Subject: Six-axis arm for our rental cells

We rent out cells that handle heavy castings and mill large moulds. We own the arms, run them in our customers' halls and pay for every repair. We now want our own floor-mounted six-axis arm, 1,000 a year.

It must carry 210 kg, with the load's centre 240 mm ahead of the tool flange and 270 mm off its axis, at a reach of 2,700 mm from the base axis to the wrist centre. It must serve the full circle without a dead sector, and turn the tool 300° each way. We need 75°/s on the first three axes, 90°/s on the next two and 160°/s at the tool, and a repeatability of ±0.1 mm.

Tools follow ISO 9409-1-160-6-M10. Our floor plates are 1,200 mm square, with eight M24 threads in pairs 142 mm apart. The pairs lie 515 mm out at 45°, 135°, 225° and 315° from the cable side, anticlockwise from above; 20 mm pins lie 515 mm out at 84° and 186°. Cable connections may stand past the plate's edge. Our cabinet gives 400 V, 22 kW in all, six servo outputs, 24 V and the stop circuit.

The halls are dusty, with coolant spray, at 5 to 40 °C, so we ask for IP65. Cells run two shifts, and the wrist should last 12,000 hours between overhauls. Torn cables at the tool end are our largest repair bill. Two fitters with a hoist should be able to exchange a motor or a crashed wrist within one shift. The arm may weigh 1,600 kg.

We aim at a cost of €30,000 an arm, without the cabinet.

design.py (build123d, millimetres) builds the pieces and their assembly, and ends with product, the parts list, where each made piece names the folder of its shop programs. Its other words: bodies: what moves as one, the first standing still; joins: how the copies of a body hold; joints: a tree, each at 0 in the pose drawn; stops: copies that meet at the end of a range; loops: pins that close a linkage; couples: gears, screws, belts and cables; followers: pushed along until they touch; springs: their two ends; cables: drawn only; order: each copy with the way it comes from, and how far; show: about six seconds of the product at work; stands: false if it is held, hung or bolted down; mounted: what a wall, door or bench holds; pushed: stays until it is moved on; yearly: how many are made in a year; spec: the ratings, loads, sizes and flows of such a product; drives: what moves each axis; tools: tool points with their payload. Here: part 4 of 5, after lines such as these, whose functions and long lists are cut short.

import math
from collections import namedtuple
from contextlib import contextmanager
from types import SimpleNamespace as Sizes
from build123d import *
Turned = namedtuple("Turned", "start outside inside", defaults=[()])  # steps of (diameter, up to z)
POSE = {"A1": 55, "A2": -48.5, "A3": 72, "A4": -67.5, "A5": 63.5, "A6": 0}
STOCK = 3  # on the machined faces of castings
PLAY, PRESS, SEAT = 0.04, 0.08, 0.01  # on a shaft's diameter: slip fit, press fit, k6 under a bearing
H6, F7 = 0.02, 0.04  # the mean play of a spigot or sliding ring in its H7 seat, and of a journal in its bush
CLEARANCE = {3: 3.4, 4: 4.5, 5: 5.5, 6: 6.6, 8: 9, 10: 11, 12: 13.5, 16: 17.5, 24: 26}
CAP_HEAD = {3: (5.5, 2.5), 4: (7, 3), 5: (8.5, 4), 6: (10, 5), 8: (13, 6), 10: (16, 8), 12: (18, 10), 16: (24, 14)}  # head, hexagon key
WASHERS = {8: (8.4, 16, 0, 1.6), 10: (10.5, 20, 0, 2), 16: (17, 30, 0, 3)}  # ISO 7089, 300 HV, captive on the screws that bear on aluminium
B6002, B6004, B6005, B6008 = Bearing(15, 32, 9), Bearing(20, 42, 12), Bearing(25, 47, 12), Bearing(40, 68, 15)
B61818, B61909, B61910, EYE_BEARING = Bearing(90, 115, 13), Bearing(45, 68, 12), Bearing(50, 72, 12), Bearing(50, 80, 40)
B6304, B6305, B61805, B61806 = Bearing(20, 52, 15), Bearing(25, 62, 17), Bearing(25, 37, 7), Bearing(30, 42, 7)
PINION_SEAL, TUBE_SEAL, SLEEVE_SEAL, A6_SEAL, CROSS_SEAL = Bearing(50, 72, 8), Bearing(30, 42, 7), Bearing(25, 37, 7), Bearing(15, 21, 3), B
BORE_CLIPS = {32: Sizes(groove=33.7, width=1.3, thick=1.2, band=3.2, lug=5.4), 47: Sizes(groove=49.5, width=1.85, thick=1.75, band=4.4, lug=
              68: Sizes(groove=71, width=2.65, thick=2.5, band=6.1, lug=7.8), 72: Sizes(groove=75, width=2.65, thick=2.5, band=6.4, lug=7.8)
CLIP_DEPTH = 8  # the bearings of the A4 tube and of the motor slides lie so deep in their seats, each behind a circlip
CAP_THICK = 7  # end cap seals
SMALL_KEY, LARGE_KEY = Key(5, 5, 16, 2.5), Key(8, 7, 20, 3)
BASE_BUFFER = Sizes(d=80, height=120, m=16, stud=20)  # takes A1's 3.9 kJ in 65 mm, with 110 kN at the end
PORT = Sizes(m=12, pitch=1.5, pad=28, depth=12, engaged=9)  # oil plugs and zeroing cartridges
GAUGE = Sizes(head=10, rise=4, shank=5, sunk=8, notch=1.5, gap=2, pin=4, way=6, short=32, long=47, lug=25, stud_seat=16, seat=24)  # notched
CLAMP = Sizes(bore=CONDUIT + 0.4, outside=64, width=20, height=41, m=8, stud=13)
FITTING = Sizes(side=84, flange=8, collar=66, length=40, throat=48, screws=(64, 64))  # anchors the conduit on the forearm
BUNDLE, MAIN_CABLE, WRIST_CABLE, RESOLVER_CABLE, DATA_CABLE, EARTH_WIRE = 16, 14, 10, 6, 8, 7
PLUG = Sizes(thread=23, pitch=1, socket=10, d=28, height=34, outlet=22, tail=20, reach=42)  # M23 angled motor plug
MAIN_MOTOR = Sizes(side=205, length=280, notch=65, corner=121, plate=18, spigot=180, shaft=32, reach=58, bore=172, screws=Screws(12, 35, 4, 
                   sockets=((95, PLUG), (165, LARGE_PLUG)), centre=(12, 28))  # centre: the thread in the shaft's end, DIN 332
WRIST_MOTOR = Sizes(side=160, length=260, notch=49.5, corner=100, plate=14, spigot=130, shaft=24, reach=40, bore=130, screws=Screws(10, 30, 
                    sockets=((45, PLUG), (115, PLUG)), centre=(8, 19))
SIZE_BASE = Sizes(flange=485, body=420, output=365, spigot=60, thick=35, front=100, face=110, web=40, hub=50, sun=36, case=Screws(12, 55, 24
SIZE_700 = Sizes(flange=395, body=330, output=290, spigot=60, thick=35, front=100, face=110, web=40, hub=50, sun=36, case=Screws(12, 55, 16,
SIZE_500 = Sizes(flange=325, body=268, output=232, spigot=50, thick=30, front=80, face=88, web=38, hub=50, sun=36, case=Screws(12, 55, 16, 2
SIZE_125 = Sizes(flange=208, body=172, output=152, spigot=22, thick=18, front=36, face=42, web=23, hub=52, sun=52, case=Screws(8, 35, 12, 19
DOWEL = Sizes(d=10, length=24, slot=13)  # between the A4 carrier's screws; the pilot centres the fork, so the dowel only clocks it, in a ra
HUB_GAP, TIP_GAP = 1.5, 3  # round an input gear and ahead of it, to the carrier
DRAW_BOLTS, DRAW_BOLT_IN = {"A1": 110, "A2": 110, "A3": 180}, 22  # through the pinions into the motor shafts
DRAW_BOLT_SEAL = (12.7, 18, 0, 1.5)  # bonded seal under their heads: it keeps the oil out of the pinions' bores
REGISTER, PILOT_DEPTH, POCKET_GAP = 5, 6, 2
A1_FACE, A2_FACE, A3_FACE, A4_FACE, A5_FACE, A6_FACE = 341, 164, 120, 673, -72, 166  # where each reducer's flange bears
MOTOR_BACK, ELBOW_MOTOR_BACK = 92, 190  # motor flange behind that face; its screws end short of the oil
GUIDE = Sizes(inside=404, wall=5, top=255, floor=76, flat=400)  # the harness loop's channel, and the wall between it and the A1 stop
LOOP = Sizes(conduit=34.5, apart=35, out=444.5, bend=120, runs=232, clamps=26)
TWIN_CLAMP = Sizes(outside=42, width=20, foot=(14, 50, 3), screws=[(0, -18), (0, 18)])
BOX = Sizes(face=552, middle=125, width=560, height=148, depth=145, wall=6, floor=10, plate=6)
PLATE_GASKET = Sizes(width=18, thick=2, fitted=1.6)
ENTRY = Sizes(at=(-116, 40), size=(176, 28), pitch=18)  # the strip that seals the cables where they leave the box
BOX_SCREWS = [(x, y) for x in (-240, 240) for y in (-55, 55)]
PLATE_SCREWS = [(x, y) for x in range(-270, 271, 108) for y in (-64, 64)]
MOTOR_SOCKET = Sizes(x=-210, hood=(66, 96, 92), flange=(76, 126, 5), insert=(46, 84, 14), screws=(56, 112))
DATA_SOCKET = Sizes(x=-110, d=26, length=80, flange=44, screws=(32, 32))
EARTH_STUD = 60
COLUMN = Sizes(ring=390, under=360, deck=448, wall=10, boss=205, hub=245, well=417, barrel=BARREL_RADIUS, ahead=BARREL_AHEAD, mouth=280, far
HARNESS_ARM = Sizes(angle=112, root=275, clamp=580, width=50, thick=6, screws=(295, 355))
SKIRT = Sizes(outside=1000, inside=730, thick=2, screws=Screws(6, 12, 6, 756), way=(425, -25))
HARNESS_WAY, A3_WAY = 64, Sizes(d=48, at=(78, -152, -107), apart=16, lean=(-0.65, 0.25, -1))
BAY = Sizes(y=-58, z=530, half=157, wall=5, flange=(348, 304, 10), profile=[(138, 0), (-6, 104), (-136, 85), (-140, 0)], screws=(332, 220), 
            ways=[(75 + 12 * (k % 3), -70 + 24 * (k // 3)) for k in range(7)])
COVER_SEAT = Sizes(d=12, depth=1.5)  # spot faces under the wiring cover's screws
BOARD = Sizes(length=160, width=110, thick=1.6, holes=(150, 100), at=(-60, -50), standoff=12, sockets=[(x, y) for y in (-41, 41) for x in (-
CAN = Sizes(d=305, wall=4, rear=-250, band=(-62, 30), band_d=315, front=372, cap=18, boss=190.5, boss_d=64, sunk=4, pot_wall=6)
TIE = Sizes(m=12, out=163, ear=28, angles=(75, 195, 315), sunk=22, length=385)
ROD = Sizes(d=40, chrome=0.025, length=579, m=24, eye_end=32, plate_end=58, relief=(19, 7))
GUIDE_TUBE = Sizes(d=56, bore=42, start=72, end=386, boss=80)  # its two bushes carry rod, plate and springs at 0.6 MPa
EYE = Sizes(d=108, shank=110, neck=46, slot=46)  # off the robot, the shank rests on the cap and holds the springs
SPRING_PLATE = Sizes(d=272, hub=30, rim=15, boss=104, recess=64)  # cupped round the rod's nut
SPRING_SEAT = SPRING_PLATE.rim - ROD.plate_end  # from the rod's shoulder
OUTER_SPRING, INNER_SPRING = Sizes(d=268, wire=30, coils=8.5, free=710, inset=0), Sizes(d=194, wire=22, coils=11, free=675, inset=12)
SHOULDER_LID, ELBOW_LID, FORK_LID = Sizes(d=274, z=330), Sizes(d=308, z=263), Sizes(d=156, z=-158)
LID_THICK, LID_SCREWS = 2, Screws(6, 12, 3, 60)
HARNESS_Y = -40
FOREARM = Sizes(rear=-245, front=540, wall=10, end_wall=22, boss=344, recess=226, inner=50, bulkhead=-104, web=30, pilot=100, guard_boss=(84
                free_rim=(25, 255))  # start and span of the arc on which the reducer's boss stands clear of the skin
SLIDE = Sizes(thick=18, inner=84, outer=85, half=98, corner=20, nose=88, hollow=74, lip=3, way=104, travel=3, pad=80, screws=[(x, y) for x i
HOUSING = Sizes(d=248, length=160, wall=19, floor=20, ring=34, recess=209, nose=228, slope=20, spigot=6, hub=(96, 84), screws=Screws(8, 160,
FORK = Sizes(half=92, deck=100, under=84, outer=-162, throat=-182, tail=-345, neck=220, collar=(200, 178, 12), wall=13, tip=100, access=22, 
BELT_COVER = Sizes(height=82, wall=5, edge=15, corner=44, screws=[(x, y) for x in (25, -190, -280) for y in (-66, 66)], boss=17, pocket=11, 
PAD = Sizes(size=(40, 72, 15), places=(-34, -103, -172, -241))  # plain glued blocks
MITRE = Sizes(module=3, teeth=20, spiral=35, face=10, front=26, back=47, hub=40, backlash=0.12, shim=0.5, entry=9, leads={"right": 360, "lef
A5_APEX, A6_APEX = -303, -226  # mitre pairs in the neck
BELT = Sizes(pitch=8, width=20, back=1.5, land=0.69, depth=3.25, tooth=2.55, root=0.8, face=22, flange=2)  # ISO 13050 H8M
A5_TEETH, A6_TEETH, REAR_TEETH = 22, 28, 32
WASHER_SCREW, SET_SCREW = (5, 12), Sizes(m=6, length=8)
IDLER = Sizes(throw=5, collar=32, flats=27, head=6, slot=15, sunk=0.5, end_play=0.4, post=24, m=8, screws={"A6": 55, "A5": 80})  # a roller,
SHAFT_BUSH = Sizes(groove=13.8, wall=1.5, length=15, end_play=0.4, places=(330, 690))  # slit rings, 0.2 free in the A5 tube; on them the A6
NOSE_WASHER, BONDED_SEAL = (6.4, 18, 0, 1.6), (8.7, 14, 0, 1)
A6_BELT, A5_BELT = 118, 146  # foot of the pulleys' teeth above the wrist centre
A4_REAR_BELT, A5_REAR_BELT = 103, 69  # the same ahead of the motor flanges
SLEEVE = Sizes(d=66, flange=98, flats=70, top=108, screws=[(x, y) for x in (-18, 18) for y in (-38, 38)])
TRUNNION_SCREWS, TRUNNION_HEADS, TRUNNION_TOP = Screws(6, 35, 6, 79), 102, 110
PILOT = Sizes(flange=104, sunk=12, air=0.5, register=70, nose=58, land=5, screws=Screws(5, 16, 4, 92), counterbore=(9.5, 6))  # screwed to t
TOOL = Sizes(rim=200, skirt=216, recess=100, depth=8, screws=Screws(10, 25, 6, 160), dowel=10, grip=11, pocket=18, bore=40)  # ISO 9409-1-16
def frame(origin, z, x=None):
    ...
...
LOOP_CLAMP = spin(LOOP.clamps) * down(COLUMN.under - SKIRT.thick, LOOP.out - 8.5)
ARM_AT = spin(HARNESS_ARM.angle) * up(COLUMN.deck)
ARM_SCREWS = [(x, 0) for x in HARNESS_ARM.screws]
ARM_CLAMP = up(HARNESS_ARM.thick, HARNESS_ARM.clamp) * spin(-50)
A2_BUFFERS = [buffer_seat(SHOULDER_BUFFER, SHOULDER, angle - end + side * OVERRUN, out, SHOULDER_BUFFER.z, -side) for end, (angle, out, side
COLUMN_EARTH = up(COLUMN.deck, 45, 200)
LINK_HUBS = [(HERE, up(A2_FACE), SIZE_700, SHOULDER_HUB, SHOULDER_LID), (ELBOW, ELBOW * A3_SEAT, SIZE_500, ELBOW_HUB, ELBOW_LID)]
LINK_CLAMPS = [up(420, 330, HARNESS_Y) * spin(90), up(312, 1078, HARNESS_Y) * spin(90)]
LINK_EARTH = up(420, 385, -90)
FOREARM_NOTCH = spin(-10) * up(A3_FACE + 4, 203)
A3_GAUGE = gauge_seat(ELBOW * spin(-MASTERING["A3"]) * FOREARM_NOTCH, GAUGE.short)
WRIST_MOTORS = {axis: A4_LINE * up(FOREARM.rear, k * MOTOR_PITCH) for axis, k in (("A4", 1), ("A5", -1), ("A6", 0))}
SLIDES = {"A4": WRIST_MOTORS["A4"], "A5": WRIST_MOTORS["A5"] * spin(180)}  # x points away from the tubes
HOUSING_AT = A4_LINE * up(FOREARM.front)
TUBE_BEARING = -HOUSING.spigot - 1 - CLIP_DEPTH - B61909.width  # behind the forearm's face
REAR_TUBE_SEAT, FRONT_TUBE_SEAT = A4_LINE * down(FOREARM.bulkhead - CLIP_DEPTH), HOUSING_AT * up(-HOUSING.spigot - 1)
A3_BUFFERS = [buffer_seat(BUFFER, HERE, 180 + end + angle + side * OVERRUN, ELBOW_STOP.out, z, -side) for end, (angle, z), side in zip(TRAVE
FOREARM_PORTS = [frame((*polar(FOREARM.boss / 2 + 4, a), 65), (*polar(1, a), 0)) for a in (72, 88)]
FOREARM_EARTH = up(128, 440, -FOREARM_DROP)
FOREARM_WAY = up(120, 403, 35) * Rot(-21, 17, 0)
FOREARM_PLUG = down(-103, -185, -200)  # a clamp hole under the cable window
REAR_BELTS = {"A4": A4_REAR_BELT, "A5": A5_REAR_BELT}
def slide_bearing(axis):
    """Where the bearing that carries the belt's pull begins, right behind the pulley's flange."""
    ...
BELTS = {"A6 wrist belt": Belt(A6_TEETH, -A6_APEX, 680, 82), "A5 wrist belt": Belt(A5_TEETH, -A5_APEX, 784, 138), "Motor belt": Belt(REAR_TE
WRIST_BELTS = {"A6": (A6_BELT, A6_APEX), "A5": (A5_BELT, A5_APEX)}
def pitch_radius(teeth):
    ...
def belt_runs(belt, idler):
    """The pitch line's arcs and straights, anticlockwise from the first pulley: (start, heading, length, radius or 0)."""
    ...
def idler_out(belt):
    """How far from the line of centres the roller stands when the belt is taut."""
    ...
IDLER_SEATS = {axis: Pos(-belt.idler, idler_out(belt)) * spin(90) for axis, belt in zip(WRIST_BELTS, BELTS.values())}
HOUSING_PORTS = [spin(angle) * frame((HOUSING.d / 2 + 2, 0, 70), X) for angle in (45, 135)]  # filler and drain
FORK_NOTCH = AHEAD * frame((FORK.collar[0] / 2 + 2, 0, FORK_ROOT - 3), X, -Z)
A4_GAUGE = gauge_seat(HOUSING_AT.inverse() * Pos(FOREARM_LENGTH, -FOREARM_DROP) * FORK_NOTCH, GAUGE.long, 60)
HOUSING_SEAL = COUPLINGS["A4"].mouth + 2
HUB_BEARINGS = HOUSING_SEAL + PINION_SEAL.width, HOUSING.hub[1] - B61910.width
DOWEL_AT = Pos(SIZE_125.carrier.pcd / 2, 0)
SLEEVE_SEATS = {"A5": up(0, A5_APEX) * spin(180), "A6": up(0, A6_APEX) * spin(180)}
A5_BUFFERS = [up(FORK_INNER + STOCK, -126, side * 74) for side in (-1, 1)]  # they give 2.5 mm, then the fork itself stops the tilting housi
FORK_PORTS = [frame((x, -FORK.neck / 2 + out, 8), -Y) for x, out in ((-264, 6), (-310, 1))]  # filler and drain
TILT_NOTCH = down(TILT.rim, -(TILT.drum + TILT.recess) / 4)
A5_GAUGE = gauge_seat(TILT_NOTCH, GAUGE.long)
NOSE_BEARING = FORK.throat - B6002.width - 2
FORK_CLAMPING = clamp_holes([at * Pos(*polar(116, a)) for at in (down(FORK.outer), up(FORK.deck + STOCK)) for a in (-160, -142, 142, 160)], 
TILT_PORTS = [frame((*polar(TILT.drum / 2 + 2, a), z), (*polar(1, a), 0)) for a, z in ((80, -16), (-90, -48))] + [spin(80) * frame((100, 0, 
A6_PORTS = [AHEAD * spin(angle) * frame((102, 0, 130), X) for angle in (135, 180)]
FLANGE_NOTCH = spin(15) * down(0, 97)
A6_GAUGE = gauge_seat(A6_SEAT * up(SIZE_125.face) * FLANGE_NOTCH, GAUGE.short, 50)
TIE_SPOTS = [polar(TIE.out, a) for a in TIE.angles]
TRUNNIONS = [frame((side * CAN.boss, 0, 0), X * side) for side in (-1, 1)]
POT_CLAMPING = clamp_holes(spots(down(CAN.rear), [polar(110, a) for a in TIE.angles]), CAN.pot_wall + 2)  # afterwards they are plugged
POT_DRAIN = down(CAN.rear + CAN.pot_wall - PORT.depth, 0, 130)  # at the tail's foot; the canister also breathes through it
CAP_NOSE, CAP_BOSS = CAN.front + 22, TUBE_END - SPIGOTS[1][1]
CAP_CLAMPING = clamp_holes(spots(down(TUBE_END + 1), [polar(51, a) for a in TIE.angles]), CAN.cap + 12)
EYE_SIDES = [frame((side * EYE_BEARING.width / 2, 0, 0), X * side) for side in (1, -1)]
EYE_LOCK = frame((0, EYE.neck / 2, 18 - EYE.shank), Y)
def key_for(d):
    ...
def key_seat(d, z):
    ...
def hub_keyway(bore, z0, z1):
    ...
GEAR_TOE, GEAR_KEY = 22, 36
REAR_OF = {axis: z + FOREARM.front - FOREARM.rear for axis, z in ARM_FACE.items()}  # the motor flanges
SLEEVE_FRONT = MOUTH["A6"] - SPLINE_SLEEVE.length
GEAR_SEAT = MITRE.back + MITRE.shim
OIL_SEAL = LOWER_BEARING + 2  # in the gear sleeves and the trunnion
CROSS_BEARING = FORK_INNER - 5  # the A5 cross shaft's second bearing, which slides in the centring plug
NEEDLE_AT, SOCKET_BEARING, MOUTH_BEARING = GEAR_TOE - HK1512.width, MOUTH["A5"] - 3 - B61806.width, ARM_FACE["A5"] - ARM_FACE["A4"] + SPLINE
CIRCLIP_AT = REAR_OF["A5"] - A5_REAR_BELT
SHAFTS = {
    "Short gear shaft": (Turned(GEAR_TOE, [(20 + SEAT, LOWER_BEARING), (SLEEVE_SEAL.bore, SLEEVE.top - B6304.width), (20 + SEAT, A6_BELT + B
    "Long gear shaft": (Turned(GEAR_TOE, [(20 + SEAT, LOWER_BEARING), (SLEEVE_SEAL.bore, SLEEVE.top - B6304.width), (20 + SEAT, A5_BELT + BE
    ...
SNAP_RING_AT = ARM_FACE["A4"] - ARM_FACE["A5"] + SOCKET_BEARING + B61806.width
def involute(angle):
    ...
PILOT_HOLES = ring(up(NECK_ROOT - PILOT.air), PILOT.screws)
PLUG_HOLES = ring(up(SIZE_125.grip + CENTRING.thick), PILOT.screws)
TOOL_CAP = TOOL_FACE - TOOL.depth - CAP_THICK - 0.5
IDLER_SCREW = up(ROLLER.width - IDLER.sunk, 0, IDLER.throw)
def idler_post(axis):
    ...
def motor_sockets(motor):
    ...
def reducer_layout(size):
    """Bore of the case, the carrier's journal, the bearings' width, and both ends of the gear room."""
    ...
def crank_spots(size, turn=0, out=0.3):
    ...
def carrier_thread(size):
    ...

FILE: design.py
def make_reducer_carrier(size):
    _, journal, width, z0, z1 = reducer_layout(size)
    with BuildPart() as carrier:
        disc(journal, -size.spigot, z0 + 1)
        turned(Turned(z1, [(journal, size.front + 0.1), (size.output - PLAY, size.face)]))
        disc(journal + 8, 0.1, 2, [up(z0), down(size.front - width)])  # shoulders for both main bearings
        disc(round(0.17 * journal), z0, z1, crank_spots(size, 60, 0.37))
        disc(size.hub + 2 * HUB_GAP, -size.spigot, size.face if size.pilot else z0 + 2, mode=CUT)
        if size.pilot:
            disc(size.pilot, size.face - PILOT_DEPTH, size.face, mode=CUT)
            disc(DOWEL.d, size.face - DOWEL.length / 2, size.face, DOWEL_AT, CUT)
        if size is SIZE_BASE:
            disc(PORT.m, z1, size.face, mode=CUT)  # oil drain
        disc(size.carrier.m, -carrier_thread(size), 0, ring(up(size.face), size.carrier), CUT)
    return carrier.part


def make_reducer_gears(size):
    """Two cycloid discs half a turn apart, and three cranks with their spur wheels; teeth are not drawn."""
    bore, journal, _, z0, z1 = reducer_layout(size)
    step = (z1 - z0 - 3) / 5
    with BuildPart() as gears:
        for k, side in enumerate((-1, 1)):
            disc(bore - 5, z0 + 3 + 2 * k * step, z0 + 2 + 2 * (k + 1) * step, Pos(2 * side, 0))
        disc(size.hub + 8, z0, z1, mode=CUT)
        disc(round(0.17 * journal) + 5, z0, z1, crank_spots(size, 60, 0.37), CUT)
        disc(round(0.12 * journal), z0 + 2, z1, crank_spots(size))
        disc(0.6 * journal - size.sun - 0.6, z1 - step, z1 - 1, crank_spots(size))
    return gears.part


def bolt_seat(axis):
    """From a main motor's flange to the head of its pinion's draw bolt."""
    return MAIN_MOTOR.reach - DRAW_BOLT_IN + DRAW_BOLTS[axis]


def make_input_pinion(size, back, axis):
    """Tight on the motor's shaft, and drawn against its end. A long cone leads its g6 hub through seal and steady bearing."""
    m, tip, shoulder = MAIN_MOTOR.centre[0], reducer_layout(size)[4] - TIP_GAP, max(reducer_layout(size)[3] + 4, MAIN_MOTOR.reach + 10 - back)
    with BuildPart() as pinion:
        turned(Turned(8 - back, [(size.hub - H6, shoulder), (size.sun, tip)], [(MAIN_MOTOR.shaft - SEAT, MAIN_MOTOR.reach - back), (CLEARANCE[m], bolt_seat(axis) - DRAW_BOLT_SEAL[-1] - back), (CAP_HEAD[m][0] + 1, tip)]))
        spun([(size.hub / 2 - 3, shoulder), (size.hub / 2, shoulder), (size.hub / 2, shoulder - 8)], mode=CUT)
        hub_keyway(MAIN_MOTOR.shaft, -back, MAIN_MOTOR.reach - back)
    return pinion.part


def make_input_sleeve(bore):
    size = SIZE_125
    with BuildPart() as sleeve:
        turned(Turned(-size.spigot, [(size.hub, size.front - 4)], [(bore - 0.02, size.front - 4)]))
        hub_keyway(bore, -size.spigot, 14)
    return sleeve.part


CONE = MITRE.module * MITRE.teeth / math.sqrt(2)  # from a mitre gear's apex to its heel
TOE = 1 - MITRE.face / CONE
ADDENDUM, DEDENDUM = MITRE.module, 1.2 * MITRE.module


def on_tooth(height, scale=1):
    """(radius, z) of the point so high over the pitch cone at the heel, or nearer the apex by scale."""
    return scale * (CONE + height) / math.sqrt(2), scale * (CONE - height) / math.sqrt(2)

def half_gap(height):
    """Half a tooth gap at the heel, from the involute of the back cone."""
    pressure = math.radians(20)
    here = math.acos(min(1, CONE * math.cos(pressure) / (CONE + height)))
    return (CONE + height) * ((math.pi * MITRE.module + MITRE.backlash) / 4 / CONE + involute(here) - involute(pressure))


def gap_section(scale, hand):
    twist = hand * math.sqrt(2) * math.tan(math.radians(MITRE.spiral))

    def on_flank(height, side):
        (radius, z), beyond = on_tooth(height, scale), math.hypot(CONE, height, half_gap(height)) / CONE
        return radius, side * half_gap(height) * scale + radius * twist * math.log(beyond), z

    flanks = [[on_flank(height, side) for height in (-DEDENDUM, -2.4, -1.2, 0, 1.2, 2.4, ADDENDUM + 0.4)] for side in (-1, 1)]
    with BuildLine() as section:
        for flank, end in zip(flanks, (0, -1)):
            Spline(*flank)
            Line(flanks[0][end], flanks[1][end])
    return spin(math.degrees(twist * math.log(scale))) * Face(section.wire())


def make_mitre_gear(bore, hand):
    """hand: 1 for a right-hand spiral. At the heel, the keyway lies under a tooth."""
    tip, heel = on_tooth(ADDENDUM, TOE), on_tooth(-DEDENDUM - 2)
    outside = [tip, on_tooth(ADDENDUM), heel, (MITRE.hub / 2, heel[1]), (MITRE.hub / 2, MITRE.back - 4), (bore / 2 + 2.5, MITRE.back - 2), (bore / 2 + 2.5, MITRE.back)]
    inside = [(tip[0] - 1, tip[1]), (tip[0] - 1 - MITRE.front + tip[1], MITRE.front), *contour(MITRE.front, [(bore - 0.01, MITRE.back)], -1)]
    sections = [gap_section(TOE + 0.08 * k, hand) for k in range(-2, 5)]
    with BuildPart() as tooth_gap:
        loft(sections)
    with BuildPart() as gear:
        spun(outside + inside[::-1])
        with PolarLocations(0, MITRE.teeth, 180 / MITRE.teeth):
            add(tooth_gap.part, mode=CUT)
        hub_keyway(bore, 0, MITRE.back)
    return gear.part


COUPLING_END, COUPLING_D = A5_REAR_BELT - 5, 50
COUPLING_LOCK = frame((0, WRIST_MOTOR.shaft / 2 + SET_SCREW.length, WRIST_MOTOR.reach / 2), Y)  # it shows when the motor is drawn back with its shaft


def make_shaft_coupling():
    with BuildPart() as coupling:
        turned(Turned(6, [(COUPLING_D, COUPLING_END)], [(WRIST_MOTOR.shaft + 0.02, WRIST_MOTOR.reach + 1), (15 - 0.02, COUPLING_END)]))
        hub_keyway(WRIST_MOTOR.shaft, 0, WRIST_MOTOR.reach + 1)
        hub_keyway(15, WRIST_MOTOR.reach, COUPLING_END)
        disc(SET_SCREW.m, -SET_SCREW.length - 1, SET_SCREW.length, COUPLING_LOCK, CUT)
    return coupling.part


def far_groove(belt):
    """The angle of a groove of the second pulley, when the first has one at 180 degrees."""
    runs, radius = belt_runs(belt, idler_out(belt)), pitch_radius(belt.teeth)
    return runs[2][1] - runs[1][1] - 180 - math.degrees(runs[1][2] / radius)


def make_belt(belt):
    runs = belt_runs(belt, idler_out(belt))

    def on_run(run, s, out):
        start, heading, _, radius = run
        if radius:
            return start + Vector(*polar(radius, heading + 90)) + Vector(*polar(radius + out, heading - 90 + math.degrees(s / radius)))
        return start + Vector(*polar(s, heading)) + Vector(*polar(out, heading - 90))

    def on_belt(s, out):
        s = (s + math.radians((270 - runs[0][1]) % 360) * runs[0][3]) % belt.length
        for run in runs:
            if s <= run[2] + 1e-3:
                return on_run(run, s, out)
            s -= run[2]

    side = [(BELT.tooth + BELT.root, 0), (BELT.tooth + 0.3 * BELT.root, 0.3 * BELT.root), (BELT.tooth, BELT.root)]
    tooth = [*[(-u, depth) for u, depth in side], (0, BELT.depth), *side[::-1]]
    teeth = [[on_belt(k * BELT.pitch + u, 0.04 - BELT.land - depth) for u, depth in tooth] for k in range(belt.length // BELT.pitch)]
    with BuildPart() as piece:
        with BuildSketch(Plane.XY.offset(1)):
            with BuildLine():
                for arc, straight in zip(runs[::2], runs[1::2]):
                    ThreePointArc(*[on_run(arc, share * arc[2], BELT.back) for share in (0, 0.5, 1)])
                    Line(*[on_run(straight, s, BELT.back) for s in (0, straight[2])])
            make_face()
            edges = [Edge.make_three_point_arc(*points[k:k + 3]) for points in teeth for k in (0, 2, 4)]
            make_face(edges + [Edge.make_line(a[-1], b[0]) for a, b in zip(teeth, teeth[1:] + teeth[:1])], mode=CUT)
        extrude(amount=BELT.width)
    return piece.part


# ================================================================ where each copy goes, in the order of assembly
PLACES, BODIES, SCREWS, JOINS, STEPS = {}, {"base": []}, {}, [], [[]]


def fit(piece, body, *places):
    """Gives copies of a piece their places and their body; returns their names."""
    known = PLACES.setdefault(piece, [])
    names = [f"{piece}-{len(known) + k + 1}" for k in range(len(places))]
    known += places
    BODIES.setdefault(body, []).extend(names)
    return names


def numbers(vector):
    return [round(v, 5) for v in vector]


def put(names, source=None, travel=0, **more):
    STEPS[-1].append({"put": names, **({"from": numbers(source), "travel": travel} if travel else {}), **more})
    return names[0]


def mount(piece, body, place, travel, side=1):
    """One copy that comes along its own z axis."""
    return put(fit(piece, body, place), way(place) * side, travel)


def join(a, b, how="press"):
    JOINS.append([a, b, how])


@contextmanager
def bench(name, source, travel, **more):
    """What is put inside is built aside, and then comes as one."""
    STEPS.append([])
    yield
    steps = STEPS.pop()
    STEPS[-1].append({"group": name, "steps": steps})
    put(["@" + name], source, travel, **more)


def into_mesh(name, at, travel, hand):
    """The same for a spiral gear in its sleeve, which turns a little as the teeth enter."""
    return bench(name, None, 0, path=[numbers(way(at) * MITRE.entry), numbers(way(at) * travel)], lead=MITRE.leads[hand], at=numbers(at.position))


def screw(piece, body, places, m, length, *_, reach=10):
    SCREWS[piece] = m, length
    put(fit(piece, body, *places), way(places[0]), length + reach)


def washers(body, places, m, reach=10):
    """Returns the places of the screws' heads on them."""
    put(fit(f"Washer M{m}", body, *places), way(places[0]), reach)
    return [place * up(WASHERS[m][-1]) for place in places]


def bearing(size, place, shaft, housing, side, travel=60, slides=None):
    """A ball bearing between a shaft and a housing, each given as (copy, body); slides names the ring that floats."""
    inner, outer = fit(f"Bearing {size} inner ring", shaft[1], place)[0], fit(f"Bearing {size} outer ring", housing[1], place)[0]
    put([inner, outer], way(place) * side, travel)
    if slides != "inner":
        join(inner, shaft[0])
    if slides != "outer":
        join(outer, housing[0])


def mitre_gear(bore, shaft, body, at, travel=60, piece=None):
    mount(f"Shim {bore}", body, at * up(MITRE.back), travel, -1)
    key(shaft, body, at, 0)
    join(mount(piece or f"Mitre gear {bore}", body, at, travel, -1), shaft)


def bore_circlip(bore, housing, body, place, travel=40):
    join(mount(f"Bore circlip {bore}", body, place, travel), housing, "snap")


def notch(casting, body, place):
    join(mount("Gauge notch", body, place, 12), casting)


def cartridge(body, place, reach):
    mount("Zeroing cartridge" if reach == GAUGE.short else "Long zeroing cartridge", body, place, reach + 2)


def key(shaft, body, at, index):
    shape, keys = SHAFTS[shaft.rpartition("-")[0]]
    d, z = keys[index]
    copy = fit("Large key" if key_for(d) == LARGE_KEY else "Small key", body, at * key_seat(d, z))
    join(put(copy, path=[numbers(way(at, 6, 0, 0)), numbers(way(at) * math.copysign(160, 2 * z - shape.start - shape.outside[-1][1]))]), shaft)


def pulley(name, body, place, shaft, side=1):
    join(mount(name, body, place, 150, side), shaft)


def reducer(name, size, axis, seat, output_seat, fixed, moving, drive=()):
    """Puts a reducer in its pocket, and screws down its case."""
    parts = [*fit(f"{name} case", fixed, seat), *fit(f"{name} main bearings", fixed, seat), *fit(f"{name} O-ring", fixed, seat * up(-9)),
             *fit(f"{name} carrier", moving, output_seat), *fit(f"{name} cycloid set", moving, output_seat), *drive]
    put(parts, way(seat), 250)
    screw(f"{axis} case screw", fixed, ring(seat * up(size.thick), size.case), *size.case)


def carrier_screws(axis, size, output_seat, body, reach=10):
    places = ring(output_seat * up(size.face + size.grip), size.carrier)
    screw(f"{axis} carrier screw", body, washers(body, places, size.carrier.m, reach) if size.washer else places, *size.carrier, reach=reach)


def motor_parts(name, at, body, rotor, turn=0):
    return [copy for part in ("case", "stator", "bearings", "brake", "resolver") for copy in fit(f"{name} {part}", body, at)] + fit(f"{name} rotor", rotor, at * spin(turn))


def motor_screws(name, motor, at, body):
    screw(f"{name} screw", body, ring(at * down(-motor.plate), motor.screws), *motor.screws)


def main_motor(axis, body, pinion="Input pinion", bolt="Draw bolt"):
    at, rotor = MOTORS[axis], f"{axis} rotor"
    with bench(f"{axis} motor", -way(at), 450):
        parts = motor_parts("Main motor", at, body, rotor)
        put(parts)
        join(mount(pinion, rotor, at * up(ELBOW_MOTOR_BACK if axis == "A3" else MOTOR_BACK), 70), parts[-1])
        mount("Draw bolt seal", rotor, at * up(bolt_seat(axis) - DRAW_BOLT_SEAL[-1]), 30)
        screw(bolt, rotor, [at * up(bolt_seat(axis))], MAIN_MOTOR.centre[0], DRAW_BOLTS[axis])
    motor_screws("Main motor", MAIN_MOTOR, at, body)


def main_reducer(name, size, axis, seat, output_seat, fixed, moving, casting):
    join(mount("Pinion seal", fixed, seat * up(-size.spigot - POCKET_GAP - PINION_SEAL.width), 100), casting)
    reducer(name, size, axis, seat, output_seat, fixed, moving)


def idler(axis):
    at, body = IDLERS[axis], f"{axis} idler"
    mount(f"{axis} idler post", "fork", at * up(-IDLER.end_play - idler_post(axis).outside[0][1], 0, IDLER.throw), 80)
    with bench(f"{axis} tensioner", way(at), 60):
        eccentric = put(fit("Idler eccentric", "fork", at))
        join(put(fit("Idler roller inner ring", "fork", at) + fit("Idler roller outer ring", body, at), -way(at), 30), eccentric)
    screw(f"{axis} idler screw", "fork", [at * IDLER_SCREW], IDLER.m, IDLER.screws[axis])


def gear_sleeve(title, at, shaft_name, turning, body, turn=0):
    """A mitre gear on its shaft, in two bearings."""
    with into_mesh(title, at, 200, "right"):
        sleeve = put(fit("Gear sleeve", body, at))
        shaft = fit(shaft_name, turning, at * spin(turn))[0]
        join(mount("Sleeve seal", body, at * down(OIL_SEAL + SLEEVE_SEAL.width), 40), sleeve)
        bearing(6004, at * up(GEAR_SEAT), (shaft, turning), (sleeve, body), -1)
        put([shaft], way(at), 120)
        bearing(6304, at * up(SLEEVE.top - B6304.width), (shaft, turning), (sleeve, body), 1, 100)
        key(shaft, turning, at * spin(turn), 1)
        mitre_gear(20, shaft, turning, at * spin(turn))
    screw("Sleeve screw", body, spots(at * up(SLEEVE.top), SLEEVE.screws), 6, 20)
    return shaft


def earth(body, place):
    mount("Earth terminal", body, place, 10)
    screw("Lid screw", body, [place * up(1)], *LID_SCREWS)


def twin_clamp(body, place, travel):
    mount("Twin clamp", body, place, travel)
    screw("Lid screw", body, spots(place * up(TWIN_CLAMP.foot[2]), TWIN_CLAMP.screws), *LID_SCREWS)


def fittings(piece, body, at, places):
    for place in places:
        mount(piece, body, at * place, 20)


MOTORS = {"A1": A1_SEAT * up(-MOTOR_BACK), "A2": A2_SEAT * up(-MOTOR_BACK) * spin(180), "A3": ON_FOREARM * A3_SEAT * up(-ELBOW_MOTOR_BACK) * spin(180),
          **{axis: ON_FOREARM * at for axis, at in WRIST_MOTORS.items()}}
PLATE_AT, ENTRY_AT = ON_BASE * BOX_AT * up(BOX.depth + PLATE_GASKET.fitted + BOX.plate), ON_BASE * BOX_AT * Pos(*ENTRY.at)
A4_TUBE = ON_FOREARM * A4_LINE * down(0)
MESH_TURN = 45  # two and a half teeth of a mitre gear, four of a pulley
A5_TUBE, A6_SHAFT = [ON_FORK * frame((apex, 0, 0), -X, Y) * spin(MESH_TURN) for apex in (A5_APEX, A6_APEX)]
PILOT_AT = A5_TUBE * spin(-MESH_TURN)
A5_CROSS, A6_CROSS = [ON_FORK * spin(far_groove(BELTS[f"{axis} wrist belt"])) for axis in ("A5", "A6")]
A6_INPUT_TURN = MESH_TURN + POSE["A5"] - far_groove(BELTS["A6 wrist belt"])
IDLERS = {axis: ON_FORK * IDLER_SEATS[axis] * up(level + 1) for axis, (level, _) in WRIST_BELTS.items()}
DRAIN_ENDS = [ON_BASE * down(PEDESTAL_TOP), ON_BASE * DRAIN_AT * down(-DRAIN_BOSS)]
ON_FLANGE = ON_TILT * A6_SEAT * spin(POSE["A6"])
PLUG_TURNS = {"A1": 90, "A2": 90, "A3": -40, "A4": -35, "A5": -45, "A6": -45}
PLUGS = {axis: [(at * socket * spin(PLUG_TURNS[axis]), plug) for socket, plug in motor_sockets(WRIST_MOTOR if axis in WRIST_MOTORS else MAIN_MOTOR)] for axis, at in MOTORS.items()}
EARTHS = {"base": ON_BASE * BASE_EARTH, "column": COLUMN_EARTH, "link arm": ON_LINK * LINK_EARTH, "forearm": ON_FOREARM * FOREARM_EARTH}
CARRIES_MOTOR = {axis: "column" if axis in ("A1", "A2") else "forearm" for axis in MOTORS}


def assemble_base():
    put(fit("Base frame", "base", ON_BASE))
    mount("Stop dog", "stop dog", ON_BASE * DOG_AT * up(0.05), 140)
    for place in DOG_BUFFERS:
        mount("Base buffer", "base", ON_BASE * place, BASE_BUFFER.stud + 0.5)
    earth("base", EARTHS["base"])
    twin_clamp("base", ON_BASE * BASE_CLAMP, 300)
    notch("Base frame-1", "base", ON_BASE * BASE_NOTCH)
    fittings("Oil plug", "base", ON_BASE, [DRAIN_AT])


def assemble_connectors():
    with bench("sealed box", way(PLATE_AT), 30):
        box = put(fit("Connector box", "base", ON_BASE * BOX_AT))
        join(mount("Entry strip", "base", ENTRY_AT, 30, -1), box, "snap")
        mount("Breather drain", "base", ON_BASE * BOX_AT * BOX_DRAIN, 20)
    heads = spots(ON_BASE * BOX_AT * up(BOX.floor), BOX_SCREWS)
    put(fit("Bonded seal", "base", *heads), way(PLATE_AT), 20)
    screw("Box screw", "base", [place * up(BONDED_SEAL[-1]) for place in heads], 8, 25)
    mount("Plate gasket", "base", ON_BASE * BOX_AT * up(BOX.depth), 30)
    mount("Connector plate", "base", PLATE_AT * up(-BOX.plate), 30)
    screw("Cover screw", "base", spots(PLATE_AT, PLATE_SCREWS), 6, 20)
    mount("Motor connector", "base", PLATE_AT * Pos(MOTOR_SOCKET.x, 0), 30)
    screw("Connector screw", "base", corners(PLATE_AT * up(MOTOR_SOCKET.flange[2], MOTOR_SOCKET.x), MOTOR_SOCKET.screws), 5, 10)
    mount("Data connector", "base", PLATE_AT * Pos(DATA_SOCKET.x, 0), 30)
    screw("Connector screw", "base", corners(PLATE_AT * up(MOTOR_SOCKET.flange[2], DATA_SOCKET.x), DATA_SOCKET.screws), 5, 10)
    earth("base", PLATE_AT * Pos(EARTH_STUD, 0))  # for the site's bonding conductor


def assemble_column():
    output = ON_BASE * A1_SEAT
    with bench("rotating column", Z, 200):
        column = put(fit("Column", "column", HERE))
        join(mount("Stop pin", "column", STOP_PIN_AT, 90), column)
        main_reducer("Base reducer", SIZE_BASE, "A1", A1_SEAT, output, "column", "base", column)
        mount("Skirt", "column", up(COLUMN.under - SKIRT.thick), 150, -1)
        screw("Lid screw", "column", ring(down(COLUMN.under - SKIRT.thick), SKIRT.screws), *LID_SCREWS)
        join(mount("Skirt grommet", "column", section_at(RISING, THROUGH_SKIRT), 30, -1), "Skirt-1", "snap")
        twin_clamp("column", LOOP_CLAMP, 20)
    carrier_screws("A1", SIZE_BASE, output, "base")
    fittings("Hose nipple", "base", HERE, DRAIN_ENDS)
    mount("Harness arm", "column", ARM_AT, 30)
    screw("Arm screw", "column", spots(ARM_AT * up(HARNESS_ARM.thick), ARM_SCREWS), CLAMP.m, 16)
    for piece, places in (("Oil plug", A1_PORTS + A2_PORTS), ("Shoulder buffer", A2_BUFFERS), ("Harness clamp", [COLUMN_CLAMP, ARM_AT * ARM_CLAMP])):
        fittings(piece, "column", HERE, places)
    cartridge("column", A1_GAUGE, GAUGE.short)
    cartridge("column", A2_GAUGE, GAUGE.long)
    earth("column", EARTHS["column"])


def assemble_arm():
    output = ON_LINK * up(A2_FACE)
    main_reducer("Reducer 700", SIZE_700, "A2", A2_SEAT, output, "column", "link arm", "Column-1")
    with bench("link", Y, 200):
        notch(put(fit("Link arm", "link arm", ON_LINK)), "link arm", ON_LINK * LINK_NOTCH)
    carrier_screws("A2", SIZE_700, output, "link arm")
    main_motor("A2", "column")
    place, plug = PLUGS["A2"][1]  # too large for the mouth, it comes through the barrel's cable way
    aside = X * (MAIN_MOTOR.notch + plug.d / 2 + 5)
    moves = [way(place) * (plug.socket + 1), aside, point(BARREL_WAY, 0, 0, -80) - point(place, 8, 0, plug.socket + 1 + plug.height / 2) - aside, way(BARREL_WAY) * 150, X * 60, Z * 500]
    put(fit("Main power plug", "column", place), path=[numbers(move) for move in moves])
    main_motor("A1", "column", "Base input pinion")
    output = ON_LINK * ELBOW * A3_SEAT
    with bench("arm", -Y, 150):
        forearm = put(fit("Forearm", "forearm", ON_FOREARM))
        steady = ON_FOREARM * A3_SEAT * up(-SIZE_500.spigot - POCKET_GAP - PINION_SEAL.width - BORE_CLIPS[B61910.outside].thick)
        bearing(61910, steady * up(-B61910.width), ("Long input pinion-1", "A3 rotor"), (forearm, "forearm"), 1, 100, slides="inner")
        bore_circlip(B61910.outside, forearm, "forearm", steady, 100)
        main_reducer("Reducer 500", SIZE_500, "A3", ON_FOREARM * A3_SEAT, output, "forearm", "link arm", forearm)
        notch(forearm, "forearm", ON_FOREARM * FOREARM_NOTCH)
        fittings("Stop buffer", "forearm", ON_FOREARM, A3_BUFFERS)
        fittings("Oil plug", "forearm", ON_FOREARM, FOREARM_PORTS)
        join(mount("Blanking plug", "forearm", ON_FOREARM * FOREARM_PLUG, 20), forearm)
    carrier_screws("A3", SIZE_500, output, "link arm")
    main_motor("A3", "forearm", "Long input pinion", "Long draw bolt")
    for name, (at, *_, lid) in zip(("Shoulder lid", "Elbow lid"), LINK_HUBS):
        mount(name, "link arm", ON_LINK * at * up(lid.z), 200)
        screw("Lid screw", "link arm", ring(ON_LINK * at * up(lid.z + LID_THICK), LID_SCREWS), *LID_SCREWS)
    fittings("Harness clamp", "link arm", ON_LINK, LINK_CLAMPS)
    cartridge("link arm", ON_LINK * A3_GAUGE, GAUGE.short)
    for body in ("link arm", "forearm"):
        earth(body, EARTHS[body])


def assemble_shafts():
    tube = fit("A4 tube", "A4 tube", A4_TUBE)[0]
    bearing(6008, A4_TUBE * up(-FOREARM.bulkhead - B6008.width), (tube, "A4 tube"), ("Forearm-1", "forearm"), 1, 180)
    bore_circlip(B6008.outside, "Forearm-1", "forearm", ON_FOREARM * REAR_TUBE_SEAT * up(-CLIP_DEPTH), 180)
    join(mount("Guard tube", "forearm", ON_FOREARM * A4_LINE, 650), "Forearm-1", "glue")
    put([tube], -way(A4_TUBE), 700)
    bearing(61909, ON_FOREARM * HOUSING_AT * up(TUBE_BEARING), (tube, "A4 tube"), ("Forearm-1", "forearm"), 1, 60, slides="inner")
    bore_circlip(B61909.outside, "Forearm-1", "forearm", ON_FOREARM * FRONT_TUBE_SEAT * up(-CLIP_DEPTH), 60)
    with bench("A5 drive tube", -way(A5_TUBE), 780):
        inner = put(fit("A5 tube", "A5 tube", A5_TUBE))
        bearing(61805, A5_TUBE * up(MOUTH_BEARING), (inner, "A5 tube"), (tube, "A4 tube"), -1, slides="outer")

def assemble_wrist_root():
    at = ON_FOREARM * HOUSING_AT
    housing = put(fit("Wrist housing", "forearm", at)), "forearm"
    hollow = "A4 input shaft-1", "A4 tube"
    bearing(61910, at * up(HUB_BEARINGS[0]), hollow, housing, -1)
    with bench("A4 input", way(at), 180):
        put(fit("A4 input shaft", "A4 tube", A4_TUBE))
        join(mount("Tube seal", "A4 tube", A5_TUBE * down(SOCKET_BEARING), 60, -1), hollow[0])
        bearing(61806, A5_TUBE * up(SOCKET_BEARING), ("A5 input tube-1", "A5 tube"), hollow, 1, slides="inner")
        join(mount("Snap ring", "A4 tube", A4_TUBE * up(SNAP_RING_AT), 40), hollow[0], "snap")
    bearing(61910, at * up(HUB_BEARINGS[1]), hollow, housing, 1, 120)
    join(mount("Pinion seal", "forearm", at * up(HOUSING_SEAL), 40, -1), housing[0])
    key(*hollow, A4_TUBE, 0)
    cartridge("forearm", at * A4_GAUGE, GAUGE.long)
    fittings("Oil plug", "forearm", at, HOUSING_PORTS)
    screw("Wrist screw", "forearm", washers("forearm", ring(at * up(HOUSING.grip), HOUSING.screws), HOUSING.screws.m, 30), *HOUSING.screws)  # the fork's neck keeps them captive; a key passes it
    reducer("Reducer 125", SIZE_125, "A4", ON_FOREARM * A4_SEAT, ON_FORK * AHEAD * up(FORK_ROOT - SIZE_125.face), "forearm", "fork", fit("A4 input gear", "A4 tube", A4_TUBE * down(-A4_FACE)))
    join("A4 input gear-1", hollow[0])
    join(mount("Dowel", "fork", ON_FORK * AHEAD * DOWEL_AT * up(FORK_ROOT - DOWEL.length / 2), 20), "Reducer 125 carrier-1")
    with bench("wrist fork", -way(A6_SHAFT), 250):
        fork = put(fit("Fork", "fork", ON_FORK))
        notch(fork, "fork", ON_FORK * FORK_NOTCH)
        with bench("neck shafts", way(A5_TUBE), 250):
            tube = put(fit("A5 input tube", "A5 tube", A5_TUBE))
            join(mount("A6 shaft seal", "A5 tube", A5_TUBE * up(GEAR_TOE), 30, -1), tube)
            join(put(fit("Needle bearing cup", "A5 tube", A5_TUBE * up(NEEDLE_AT)) + fit("Needle bearing needles", "A5 tube", A5_TUBE * up(NEEDLE_AT)), -way(A5_TUBE), 30), tube)
            pilot = mount("Neck pilot", "fork", PILOT_AT, 100, -1)
            bearing(6005, A5_TUBE * up(GEAR_SEAT), (tube, "A5 tube"), (pilot, "fork"), -1)
            bore_circlip(B6005.outside, pilot, "fork", PILOT_AT * down(GEAR_SEAT), 60)
            mitre_gear(25, tube, "A5 tube", A5_TUBE)
            with bench("A6 input", -way(A6_SHAFT), 100):
                shaft = put(fit("A6 input shaft", "A6 rotor", A6_SHAFT))
                mitre_gear(20, shaft, "A6 rotor", A6_SHAFT, 100, "Mitre gear 20 left")
        screw("Pilot screw", "fork", [PILOT_AT * place * up(-PILOT.counterbore[1]) for place in PILOT_HOLES], *PILOT.screws)
        bearing(6002, ON_FORK * AHEAD * up(NOSE_BEARING), (shaft, "A6 rotor"), (fork, "fork"), 1, 300)  # a mandrel through the A5 input tube backs the shaft up
    carrier_screws("A4", SIZE_125, ON_FORK * AHEAD * up(FORK_ROOT - SIZE_125.face), "fork", reach=450)
    nose = ON_FORK * AHEAD * up(NOSE_BEARING + B6002.width)
    bore_circlip(B6002.outside, fork, "fork", nose)
    mount("Nose washer", "A6 rotor", nose, 20)
    screw("Lid screw", "A6 rotor", [nose * up(NOSE_WASHER[-1])], *LID_SCREWS)
    join(mount("Nose cap", "fork", ON_FORK * AHEAD * up(FORK.nose - CAP_THICK), 20), fork)
    for place in FORK_CLAMPING.places[4:]:
        join(mount("Blanking plug", "fork", ON_FORK * place * up(-STOCK - 1), 20), fork)
    caps = fit("Sealing cap", "fork", *ring(ON_FORK * AHEAD * up(FORK.throat - CAP_THICK - 4.5), SIZE_125.carrier))
    put(caps, -way(A6_SHAFT), 320)
    for cap in caps:
        join(cap, fork)
    for piece, places in (("Small buffer", A5_BUFFERS), ("Oil plug", FORK_PORTS)):
        fittings(piece, "fork", ON_FORK, places)
    cartridge("fork", ON_FORK * A5_GAUGE, GAUGE.long)


def assemble_wrist_head():
    output = ON_FORK * A5_SEAT
    with bench("tilting head", way(ON_FLANGE), 260):
        tilt = put(fit("Tilting housing", "tilting housing", ON_TILT))
        gear_sleeve("A6 input sleeve", ON_TILT * AHEAD, "Long gear shaft", "A6 input", "tilting housing", A6_INPUT_TURN)
        reducer("Reducer 125", SIZE_125, "A5", ON_TILT * A5_SEAT, output, "tilting housing", "fork", fit("A5 input gear", "A5 cross shaft", A5_CROSS * A5_SEAT))
        reducer("Flange reducer", SIZE_125, "A6", ON_TILT * A6_SEAT, ON_FLANGE, "tilting housing", "flange", fit("A6 input gear", "A6 input", ON_TILT * A6_SEAT * spin(A6_INPUT_TURN)))
        join("A6 input gear-1", "Long gear shaft-1")
        with bench("mounting flange", way(ON_FLANGE), 30):
            at = ON_FLANGE * up(SIZE_125.face)
            flange = put(fit("Tool flange", "flange", at))
            notch(flange, "flange", at * FLANGE_NOTCH)
            join(mount("Flange cap", "flange", at * up(TOOL_CAP), 30), flange)
        screw("A6 carrier screw", "flange", ring(ON_FLANGE * up(SIZE_125.face + TOOL.grip), SIZE_125.carrier), SIZE_125.carrier.m, 25)
        fittings("Oil plug", "tilting housing", ON_TILT, TILT_PORTS + A6_PORTS)
        cartridge("tilting housing", ON_TILT * A6_GAUGE, GAUGE.short)
        notch(tilt, "tilting housing", ON_TILT * TILT_NOTCH)
    join(mount("Centring plug", "fork", output * up(SIZE_125.face), 70), "Fork-1")  # pressed in over two guide studs, which clock it
    screw("Pilot screw", "fork", [output * up(SIZE_125.face) * place for place in PLUG_HOLES], *PILOT.screws)
    carrier_screws("A5", SIZE_125, output, "fork")
    with bench("A5 input", way(ON_FORK), 220):
        cross = put(fit("A5 cross shaft", "A5 cross shaft", A5_CROSS))
        key(cross, "A5 cross shaft", A5_CROSS, 0)
    join("A5 input gear-1", cross)
    bearing(6002, ON_FORK * up(CROSS_BEARING), (cross, "A5 cross shaft"), ("Centring plug-1", "fork"), -1, slides="outer")
    mount("Fork lid", "fork", ON_FORK * down(FORK_LID.z), 20)
    screw("Lid screw", "fork", ring(ON_FORK * down(FORK_LID.z - LID_THICK), LID_SCREWS), *LID_SCREWS)
    bearing(61818, ON_FORK * up(FORK.deck - B61818.width), ("Wrist trunnion-1", "tilting housing"), ("Fork-1", "fork"), 1, 100)
    with into_mesh("trunnion", ON_FORK, 170, "left"):
        trunnion = put(fit("Wrist trunnion", "tilting housing", ON_TILT)), "tilting housing"
        hollow = fit("A6 cross shaft", "A6 cross shaft", A6_CROSS)[0], "A6 cross shaft"
        join(mount("Tube seal", "tilting housing", ON_TILT * down(OIL_SEAL + TUBE_SEAL.width), 40), trunnion[0])
        bearing(6005, A6_CROSS * up(GEAR_SEAT), hollow, trunnion, -1)
        put([hollow[0]], way(ON_FORK), 120)
        bearing(6305, A6_CROSS * up(TRUNNION_TOP - B6305.width), hollow, trunnion, 1)
        join(mount("Cross shaft seal", hollow[1], A6_CROSS * up(GEAR_TOE), 20, -1), hollow[0])
        key(*hollow, A6_CROSS, 1)
        mitre_gear(25, *hollow, A6_CROSS)
    screw("Trunnion screw", "tilting housing", ring(ON_TILT * up(TRUNNION_HEADS), TRUNNION_SCREWS), *TRUNNION_SCREWS)
    necks = {axis: gear_sleeve(f"{axis} neck sleeve", ON_FORK * SLEEVE_SEATS[axis], shaft, f"{axis} neck shaft", "fork") for axis, shaft in (("A6", "Short gear shaft"), ("A5", "Long gear shaft"))}
    pulley("A6 cross pulley", hollow[1], A6_CROSS * up(A6_BELT), hollow[0])
    bearing(6002, A6_CROSS * up(A6_BELT + BELT.face - B6002.width), (cross, "A5 cross shaft"), ("A6 cross pulley-1", hollow[1]), 1)
    for axis, (level, apex) in WRIST_BELTS.items():
        ends = [(f"{axis} neck shaft", ON_FORK * SLEEVE_SEATS[axis] * up(level))]
        pulley(f"{axis} neck pulley", *ends[0], necks[axis])
        if axis == "A5":
            ends.append(("A5 cross shaft", A5_CROSS * up(level)))
            key(cross, "A5 cross shaft", A5_CROSS, 1)
            pulley("A5 cross pulley", *ends[1], cross)
        mount(f"{axis} wrist belt", "fork", ON_FORK * up(level, apex), 70)
        idler(axis)
        for body, at in ends:
            mount("Pulley washer" if axis == "A5" else "Large pulley washer", body, at * up(BELT.face), 20)
            screw("Washer screw", body, [at * up(BELT.face + LID_THICK)], *WASHER_SCREW)
    cover = mount("Belt cover", "fork", ON_FORK * up(FORK.deck), 100)
    screw("Belt cover screw", "fork", spots(ON_FORK * up(FORK.deck + BELT_COVER.seat), BELT_COVER.screws), 6, 80)
    for x in PAD.places:
        join(mount("Cover pad", "fork", ON_FORK * up(FORK.deck + BELT_COVER.height, x), 20), cover, "glue")


def assemble_wrist():
    """Built, shimmed, filled and run in on the bench, and then plugged onto the three splines."""
    at = ON_FOREARM * HOUSING_AT
    join(mount("Dowel", "forearm", at * up(-DOWEL.length / 2, HOUSING.dowel), 20), "Forearm-1")
    with bench("in-line wrist", way(at), 220):
        assemble_wrist_root()
        assemble_wrist_head()


def assemble_wrist_motors():
    """The outer motors go on first, so that the belts are hung through the middle motor's open bore.
    The wrist is still off: the press that seats the tubes' pulleys bears on their front ends."""
    for axis, level in REAR_BELTS.items():
        at, rotor, turn = MOTORS[axis], f"{axis} rotor", 180 / REAR_TEETH
        with bench(f"{axis} motor", -way(at), 160):
            slide = put(fit(f"{axis} motor slide", "forearm", ON_FOREARM * SLIDES[axis]))
            bearing(6008, at * up(slide_bearing(axis)), (f"{axis} motor pulley-1", rotor), (slide, "forearm"), -1, 120)
            bore_circlip(B6008.outside, slide, "forearm", at * down(slide_bearing(axis)), 120)
            parts = motor_parts("Wrist motor", at, "forearm", rotor, turn)
            put(parts, -way(at), 60)
            motor_screws("Wrist motor", WRIST_MOTOR, at, "forearm")
            pulley(f"{axis} motor pulley", rotor, at * spin(turn) * up(level), parts[-1])  # drawn on by the thread in the shaft's end
        screw("Slide screw", "forearm", washers("forearm", spots(ON_FOREARM * SLIDES[axis] * down(0), SLIDE.screws), SLIDE.m), SLIDE.m, SLIDE.length)
    for (axis, level), at, turn in zip(REAR_BELTS.items(), (A4_TUBE, A5_TUBE), (0, 180)):
        tube = f"{axis} tube"
        key(tube + "-1", tube, at, 0)
        pulley(f"{axis} tube pulley", tube, at * up(REAR_OF[axis] - level - BELT.face), tube + "-1")
        if axis == "A4":
            bearing(6005, at * up(REAR_OF[axis] - level - B6005.width), ("A5 tube-1", "A5 tube"), ("A4 tube pulley-1", tube), 1, 150)
        put(fit("Motor belt", "forearm", MOTORS["A6"] * up(level) * spin(turn)), in_place="threaded")
    join(mount("Circlip", "A5 tube", A5_TUBE * up(CIRCLIP_AT + 0.05) * spin(180), 60), "A5 tube-1", "snap")
    at, turn = MOTORS["A6"], POSE["A4"] - MESH_TURN
    with bench("A6 motor", -way(at), 1000):
        shaft = put(fit("A6 shaft", "A6 rotor", A6_SHAFT))
        key(shaft, "A6 rotor", A6_SHAFT, 0)
        join(mount("Shaft coupling", "A6 rotor", at * spin(turn), 80, -1), shaft)
        put(motor_parts("Wrist motor", at, "forearm", "A6 rotor", turn), -way(at), 60)
        mount("Set screw", "A6 rotor", at * spin(turn) * COUPLING_LOCK, 20)
        for z in SHAFT_BUSH.places[::-1]:
            join(mount("Shaft bush", "A6 rotor", A6_SHAFT * up(z + SHAFT_BUSH.end_play / 2), z - SLEEVE_FRONT, -1), shaft, "snap")
    motor_screws("Wrist motor", WRIST_MOTOR, at, "forearm")
    join(mount("Spline sleeve", "A6 rotor", A6_SHAFT, 30, -1), shaft, "glue")  # with retaining compound; the teeth carry the torque


def assemble_counterbalance():
    plate, eye_at = ON_CAN * up(PLATE_FACE), ON_CAN * up(ROD_LINE.length)
    join(mount("Trunnion pin", "column", PIVOT * up(-TRUNNION_SPAN), 60), "Column-1")
    with bench("counterbalance", Y, 400, turn={"at": numbers(PIVOT.position), "axis": numbers(Y), "angle": -15}):
        # A press holds the springs at their length until nut and eye are on
        cap = put(fit("Canister cap", "canister", ON_CAN))
        join(mount("Rod wiper", "canister", ON_CAN * up(GUIDE_TUBE.end), 80, -1), cap)
        for place in CAP_CLAMPING.places:
            join(mount("Blanking plug", "canister", ON_CAN * place, 40), cap)
        with bench("rod guide", -way(ON_CAN), 80):
            guide = put(fit("Guide tube", "canister", ON_CAN))
            for place in (down(GUIDE_TUBE.start), up(CAP_BOSS)):
                join(mount("Rod bush", "canister", ON_CAN * place, 110), guide)
        join(guide, cap)
        mount("Piston rod", "rod", plate, 700, -1)
        put(fit("Outer spring", "canister", plate * up(SPRING_SEAT)) + fit("Inner spring", "canister", plate * up(SPRING_SEAT + INNER_SPRING.inset)), -way(ON_CAN), 650)
        mount("Spring plate", "rod", plate, 90, -1)
        mount("Rod nut", "rod", plate * down(-SPRING_PLATE.hub), 40)
        mount("Canister tube", "canister", ON_CAN, 600, -1)
        pot = mount("Canister pot", "canister", ON_CAN, 300, -1)
        for place in POT_CLAMPING.places:
            join(mount("Blanking plug", "canister", ON_CAN * place, 20), pot)
        mount("Breather drain", "canister", ON_CAN * POT_DRAIN, 20)
        for place in TRUNNIONS:
            join(mount("Trunnion bush", "canister", ON_CAN * place, 50), pot)
        put(fit("Tie rod", "canister", *spots(ON_CAN * up(CAN.band[1] - TIE.sunk + TIE.length), TIE_SPOTS)), way(ON_CAN), 420)
        put(fit("Tie nut", "canister", *spots(ON_CAN * up(CAN.front), TIE_SPOTS)), way(ON_CAN), 40)
        eye = mount("Rod eye", "rod", eye_at, 50)
        mount("Set screw", "rod", eye_at * EYE_LOCK * up(SET_SCREW.length - (EYE.neck - ROD.m) / 2), 20)
        bearing("SL045010", eye_at * EYE_SIDES[0] * up(-EYE_BEARING.width), ("Crank pin-1", "link arm"), (eye, "rod"), 1)
    join(mount("Crank pin", "link arm", ON_LINK * CRANK_AT, 200), "Link arm-1")
    with bench("outer bearing", Y, 60):
        cheek = put(fit("Balancer cheek", "column", HERE))
        join(mount("Trunnion pin", "column", PIVOT * down(TRUNNION_SPAN), 60), cheek)
    screw("Cheek screw", "column", CHEEK_SCREWS, 16, 50)


def assemble_wiring():
    put(fit("Board standoff", "column", *corners(BOARD_AT, BOARD.holes)), way(BAY_AT), 20)
    mount("Resolver board", "column", BOARD_AT * up(BOARD.standoff), 20)
    screw("Board screw", "column", corners(BOARD_AT * up(BOARD.standoff + BOARD.thick), BOARD.holes), 3, 6)
    for axis, (resolver, power) in PLUGS.items():
        if axis != "A2":
            mount("Power plug" if power[1] is PLUG else "Main power plug", CARRIES_MOTOR[axis], power[0], power[1].socket + 1)
        place, behind = resolver[0], -way(MOTORS[axis])
        moves = [way(place) * (PLUG.socket + 1), behind * MAIN_MOTOR.sockets[0][0], way(place, -10, 0, -PLUG.socket - 0.5), behind * (PLUG.d / 2 + 2), way(place) * -50, behind * 300]
        put(fit("Resolver plug", CARRIES_MOTOR[axis], place), path=[numbers(move) for move in (moves if CARRIES_MOTOR[axis] == "column" else moves[:1])])
    join(put(fit("Cable grommet", "forearm", ON_FOREARM), path=[numbers(way(ON_FOREARM) * 26), numbers(way(ON_FOREARM, -200, 0, 0))]), "Forearm-1")
    join(mount("Forearm grommet", "forearm", section_at(CLIMBING, INTO_FOREARM), 50, -1), "Forearm-1")
    mount("Conduit fitting", "forearm", ON_FOREARM * FOREARM_WAY, 30)
    screw("Cover screw", "forearm", corners(ON_FOREARM * FOREARM_WAY * up(FITTING.flange), FITTING.screws), 6, 20)
    join(mount("Elbow grommet", "forearm", ON_FOREARM * Pos(*A3_WAY.at), 40, -1), "Forearm-1")
    join(mount("Bay grommet", "column", BAY_AT, 30), "Column-1")
    mount("Cover gasket", "column", BAY_AT, 40)
    mount("Wiring cover", "column", BAY_AT, 120)
    screw("Cover screw", "column", corners(BAY_AT * up(BAY.flange[2] - COVER_SEAT.depth), BAY.screws), 6, 20)


# ================================================================ harness
def run(body, at, *points):
    """Way points on a body: (x, y, z), with three more numbers where the direction is given."""
    return [(body, point(at, *p[:3]), way(at, *p[3:]).normalized() if p[3:] else None) for p in points]


def through_clamp(body, at, side):
    return run(body, at, (0, 0, CLAMP.height, 0, side, 0))


def headed(path):
    return [(body, p, heading or ((path[min(k + 1, len(path) - 1)][1] - path[max(k - 1, 0)][1]).normalized())) for k, (body, p, heading) in enumerate(path)]


def sections(path):
    """A frame across the bundle at each way point, carried along without twist."""
    side = X if path[0][2] == Z else Z
    for body, p, heading in headed(path):
        side = (side - heading * side.dot(heading)).normalized()
        yield body, frame(p, heading, side)


def section_at(path, way_point):
    return next(at for _, at in sections(path) if at.position == way_point[0][1])


def lane(path, number, out=BUNDLE):
    """One of eight ways side by side about a bundle's middle, or the middle itself."""
    return [(body, at.position if number is None else point(at, *polar(out, 45 * number)), way(at)) for body, at in sections(path)]


def in_loop(out, inward=0):
    """From the base's clamp along the channel's floor, round the rolling bend, and back under the skirt to the column's clamp."""
    low, r, end = GUIDE.floor + LOOP.apart / 2, LOOP.bend - inward, LOOP.clamps - POSE["A1"]
    bend = (LOOP.runs + LOOP.clamps + end) / 2

    def at(body, angle, z, slope):
        return run(body, ON_BASE * spin(angle), (LOOP.out + out, 0, z, 0, *polar(1, slope)))

    def clamped(body, place):
        return run(body, place, *[(out, y, TWIN_CLAMP.outside / 2 + inward, 0, 1, 0) for y in (-TWIN_CLAMP.width / 2, TWIN_CLAMP.width / 2)])

    lower = [at("base", LOOP.clamps + share * (bend - LOOP.clamps), low + inward, 0) for share in (0.15, 0.4, 0.7)]
    rolling = [at("base" if a <= 90 else "column", bend + math.degrees(polar(r, a)[1] / (LOOP.out + out)), low + LOOP.bend - polar(r, a)[0], a) for a in range(0, 181, 45)]
    upper = [at("column", bend + share * (end - bend), low + LOOP.bend + r - sag, 180) for share, sag in ((0.22, 15), (0.45, 25), (0.68, 15), (0.88, 0))]
    return clamped("base", ON_BASE * BASE_CLAMP) + sum(lower + rolling + upper, []) + clamped("column", LOOP_CLAMP)


def cable(d, finish, path):
    return {"d": d, "finish": finish, "through": [[body, numbers(p), numbers(heading)] for body, p, heading in headed(path)]}


THROUGH_SKIRT = run("column", HERE, (*SKIRT.way, COLUMN.under - SKIRT.thick / 2, 0, 0, 1))
IN_FITTING, INTO_FOREARM = [run("forearm", ON_FOREARM * FOREARM_WAY, *[(0, 0, z, 0, 0, -1) for z in levels]) for levels in ((FITTING.length, FITTING.flange), (0, -24))]
RISING = [*THROUGH_SKIRT, *run("column", HERE, (325, -25, 515, -1, 0, 0.1))]
OVER_ELBOW = run("forearm", ON_FOREARM, (26, -12, 405), (136, 110, 471), (302, 160, 442), (418, 125, 316))  # 900 of free conduit bend to 3.1 diameters at least, over all of A3's travel
CLIMBING = [*run("column", HERE, (250, 5, 504, -1, 0.8, -0.2), (165, 123, 478), (85, 205, 482)), *through_clamp("column", COLUMN_CLAMP, 1), *run("column", HERE, (-132, 410, 492)),
            *through_clamp("column", ARM_AT * ARM_CLAMP, 1), *run("column", HERE, (-345, 572, 570)),
            *run("column", SHOULDER, (0, 0, 555, 0.6, 1, 0)), *run("link arm", ON_LINK, (170, HARNESS_Y + 20, 520)), *through_clamp("link arm", ON_LINK * LINK_CLAMPS[0], -1),
            *run("link arm", ON_LINK, *[(x, HARNESS_Y, z) for x, z in ((435, 447), (520, 397), (620, 335), (740, 298), (855, 305), (950, 342))]), *through_clamp("link arm", ON_LINK * LINK_CLAMPS[1], -1),
            *OVER_ELBOW, *IN_FITTING, *INTO_FOREARM, *run("forearm", ON_FOREARM, (355, 10, 10), (280, -38, -62), (200, -115, -52, -1, -0.7, 0.3))]
